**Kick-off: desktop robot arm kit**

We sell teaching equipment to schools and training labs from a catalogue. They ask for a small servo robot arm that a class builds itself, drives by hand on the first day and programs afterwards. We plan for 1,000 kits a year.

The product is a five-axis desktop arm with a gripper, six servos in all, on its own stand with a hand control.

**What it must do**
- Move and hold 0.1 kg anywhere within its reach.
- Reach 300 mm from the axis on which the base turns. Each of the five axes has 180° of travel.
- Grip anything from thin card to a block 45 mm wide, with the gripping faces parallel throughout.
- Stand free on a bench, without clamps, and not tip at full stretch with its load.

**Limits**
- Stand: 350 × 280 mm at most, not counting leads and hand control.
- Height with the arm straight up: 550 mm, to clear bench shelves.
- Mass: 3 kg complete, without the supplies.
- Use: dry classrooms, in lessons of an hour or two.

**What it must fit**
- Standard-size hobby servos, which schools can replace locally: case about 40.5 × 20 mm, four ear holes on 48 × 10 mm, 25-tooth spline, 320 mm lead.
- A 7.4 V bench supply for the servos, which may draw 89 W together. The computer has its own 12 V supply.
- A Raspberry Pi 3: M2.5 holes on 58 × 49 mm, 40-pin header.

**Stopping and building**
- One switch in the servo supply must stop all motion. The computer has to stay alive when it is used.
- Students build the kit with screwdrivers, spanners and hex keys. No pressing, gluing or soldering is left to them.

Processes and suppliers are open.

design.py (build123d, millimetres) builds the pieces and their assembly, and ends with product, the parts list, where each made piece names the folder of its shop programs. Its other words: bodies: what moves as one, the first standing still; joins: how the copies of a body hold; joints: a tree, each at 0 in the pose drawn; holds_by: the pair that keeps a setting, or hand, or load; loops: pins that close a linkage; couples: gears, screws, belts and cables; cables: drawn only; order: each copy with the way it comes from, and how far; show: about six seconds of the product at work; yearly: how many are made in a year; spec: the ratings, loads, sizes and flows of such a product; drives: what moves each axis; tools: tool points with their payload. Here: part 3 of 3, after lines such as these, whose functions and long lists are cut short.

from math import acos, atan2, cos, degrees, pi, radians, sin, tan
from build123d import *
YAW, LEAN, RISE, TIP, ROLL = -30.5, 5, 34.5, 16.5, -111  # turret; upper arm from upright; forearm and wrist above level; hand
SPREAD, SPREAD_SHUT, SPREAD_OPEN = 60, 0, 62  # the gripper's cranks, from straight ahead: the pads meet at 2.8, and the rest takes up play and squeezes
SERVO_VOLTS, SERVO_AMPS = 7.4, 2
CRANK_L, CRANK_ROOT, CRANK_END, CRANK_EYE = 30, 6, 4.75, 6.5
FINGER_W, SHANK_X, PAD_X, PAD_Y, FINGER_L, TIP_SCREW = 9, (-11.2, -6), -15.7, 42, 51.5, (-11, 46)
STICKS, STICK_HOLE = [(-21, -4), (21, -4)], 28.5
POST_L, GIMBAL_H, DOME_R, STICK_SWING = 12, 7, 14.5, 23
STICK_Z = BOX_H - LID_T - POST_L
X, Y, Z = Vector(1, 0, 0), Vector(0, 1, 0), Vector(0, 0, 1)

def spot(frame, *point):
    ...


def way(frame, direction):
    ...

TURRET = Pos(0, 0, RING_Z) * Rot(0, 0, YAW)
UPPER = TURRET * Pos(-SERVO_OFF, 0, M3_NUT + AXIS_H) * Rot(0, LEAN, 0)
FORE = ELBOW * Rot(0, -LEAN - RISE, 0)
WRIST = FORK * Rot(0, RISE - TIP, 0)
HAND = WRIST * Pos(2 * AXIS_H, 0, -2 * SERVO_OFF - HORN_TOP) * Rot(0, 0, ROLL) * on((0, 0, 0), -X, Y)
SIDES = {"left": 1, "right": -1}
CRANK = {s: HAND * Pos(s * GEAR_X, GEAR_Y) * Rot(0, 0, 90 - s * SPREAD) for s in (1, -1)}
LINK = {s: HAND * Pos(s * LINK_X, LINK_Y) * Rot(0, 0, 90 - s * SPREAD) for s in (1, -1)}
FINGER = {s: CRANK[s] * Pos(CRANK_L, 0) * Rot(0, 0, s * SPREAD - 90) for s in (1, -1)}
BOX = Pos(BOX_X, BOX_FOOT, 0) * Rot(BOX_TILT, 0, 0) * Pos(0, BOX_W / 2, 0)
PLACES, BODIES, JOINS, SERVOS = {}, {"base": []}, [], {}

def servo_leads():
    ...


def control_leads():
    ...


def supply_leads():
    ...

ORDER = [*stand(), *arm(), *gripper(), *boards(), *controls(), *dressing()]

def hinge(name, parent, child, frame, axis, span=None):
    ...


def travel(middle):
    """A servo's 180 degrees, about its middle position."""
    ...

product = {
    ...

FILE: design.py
    "joints": [
        hinge("base", "base", "turret", TURRET, Z, travel(-YAW)),
        hinge("shoulder", "turret", "upper arm", UPPER, Y, travel(-LEAN)),
        hinge("elbow", "upper arm", "forearm", FORE, Y, travel(40 - (90 - LEAN - RISE))),
        hinge("wrist pitch", "forearm", "wrist", WRIST, Y, travel(70 - (90 + RISE - TIP))),
        hinge("wrist roll", "wrist", "hand", HAND, -Y, travel(-195 - ROLL)),
        hinge("gripper", "hand", "left crank", CRANK[1], Z, [SPREAD - SPREAD_OPEN, SPREAD - SPREAD_SHUT]),
        hinge("idler", "hand", "right crank", CRANK[-1], Z),
        *[hinge(f"{name} guide", "hand", f"{name} links", LINK[s], Z) for name, s in SIDES.items()],
        *[hinge(f"{name} knuckle", f"{name} crank", f"{name} finger", FINGER[s], Z) for name, s in SIDES.items()],
        # Each stick swings in a gimbal, does not turn about itself, and is centred by the module's springs: a ball moved by hand
        *[{**hinge(f"{name} stick", "base", f"{name} stick", BOX * Pos(*at, STICK_Z + GIMBAL_H), Z, [-STICK_SWING, STICK_SWING]),
           "type": "ball", "holds_by": "hand"} for name, at in zip(SIDES, STICKS)],
    ],
    "loops": [{"between": [f"{name} links", f"{name} finger"], "at": spot(LINK[s], CRANK_L, 0, 0), "axis": way(HAND, Z)} for name, s in SIDES.items()],
    "couples": [{"follows": "idler", "drive": "gripper", "ratio": -1, "between": ["Idler crank-1", "Drive crank-1"]}],
    # The shoulder holds the payload for good within 285 mm of its axis. At full stretch it is asked 1.15 N m, which it gives for a short time only.
    "drives": [{"joint": axis, "by": pair, "rated": 1.05, "peak": 2.1, "speed": 375, "brake": False} for axis, pair in SERVOS.items()],
    "tools": [{"on": "Gripper frame-1", "at": spot(HAND, 0, spot(HAND.inverse() * FINGER[1], 0, TIP_SCREW[1], 0).Y, 0), "payload_kg": 0.1}],
    # Rails, both from supplies outside the rig with their own overcurrent cut-outs, through the keyed supply plug and the grey cord, which a clip relieves:
    #   servo rail 7.4 V 12 A: red and black 1.5 mm2 to the driver's first terminal (the second is in parallel, for a second feed), then through a
    #     transistor that blocks a reversed supply and a resettable 2 A fuse for each servo; a seventh fuse feeds the spare channels
    #   logic rail 12 V 2 A: yellow and black, spliced in the cord's end, to a keyed plug on each power board; they give 5 V 3 A to the 40-pin header
    #   3.3 V 0.1 A: the driver's own regulator, fed from the header's 5 V or the servo rail, for its PWM chip, its converter, the joysticks, button and lamp
    # Stop: the user's switch in the servo supply cuts all six drives; the arm has no brakes, fans or limit switches. The logic stays alive, and GPIO 27
    #   senses the rail. Pulses leave the driver only while GPIO 22 is high: the computer drops it at a stop, and raises it again at the mode button.
    # Servos, each with its own driver and potentiometer, 2 A at stall: base, shoulder, elbow, wrist pitch, wrist roll and gripper
    #   on channels 0 to 5, by three-core leads (the last four through extensions, of 300 mm and the gripper's of 500). Joysticks: white leads to
    #   sockets 1 and 2, converter inputs 0 to 3. Button: white lead to socket 3, GPIO 17. Every channel's signal has 220 ohm in series.
    #   The white leads are wired pole for pole: 1 ground, 2 3.3 V, 3 and 4 the joystick's wipers, or 3 the button's contact
    #   Mode lamp: signals 9 to 11, 6 mA each at most, and channel 12's ground pin as its return.
    # Slack, as laid and (in brackets) as the ranges need it, in mm: gripper to the forearm's tie 143 (128), wrist servos 71 and 74 (63 and 69);
    #   on to the upper arm's tie 124 or more (115); on to the tail's tie, with the couplings hanging free, 325 or more (197); the shoulder's lead 274 (160).
    "cables": [*servo_leads(), *control_leads(), *supply_leads()],
    "order": ORDER,
    "show": [
        {"light": True, "seconds": 0.2},
        {"move": {"base": 8, "shoulder": 45, "elbow": 5, "wrist pitch": -34, "wrist roll": -20, "left stick.tilt": 12}, "seconds": 1.3},
        {"move": {"gripper": 45, "left stick.tilt": 0, "right stick.lean": 12}, "seconds": 0.6},
        {"move": {"shoulder": -10, "elbow": -20, "wrist pitch": -25, "right stick.lean": 0}, "seconds": 1},
        {"move": {"base": 75, "wrist roll": -130, "left stick.lean": -12}, "seconds": 1.1},
        {"move": {"shoulder": 35, "elbow": 25, "wrist pitch": -44, "left stick.lean": 0}, "seconds": 0.9},
        {"move": {"gripper": 0}, "seconds": 0.4},
        {"move": {"base": 0, "shoulder": 0, "elbow": 0, "wrist pitch": 0, "wrist roll": 0}, "seconds": 1.2},
    ],
    "spec": {"grams": 2700, "volts": SERVO_VOLTS, "watts": round(SERVO_VOLTS * SERVO_AMPS * len(SERVOS))},
}
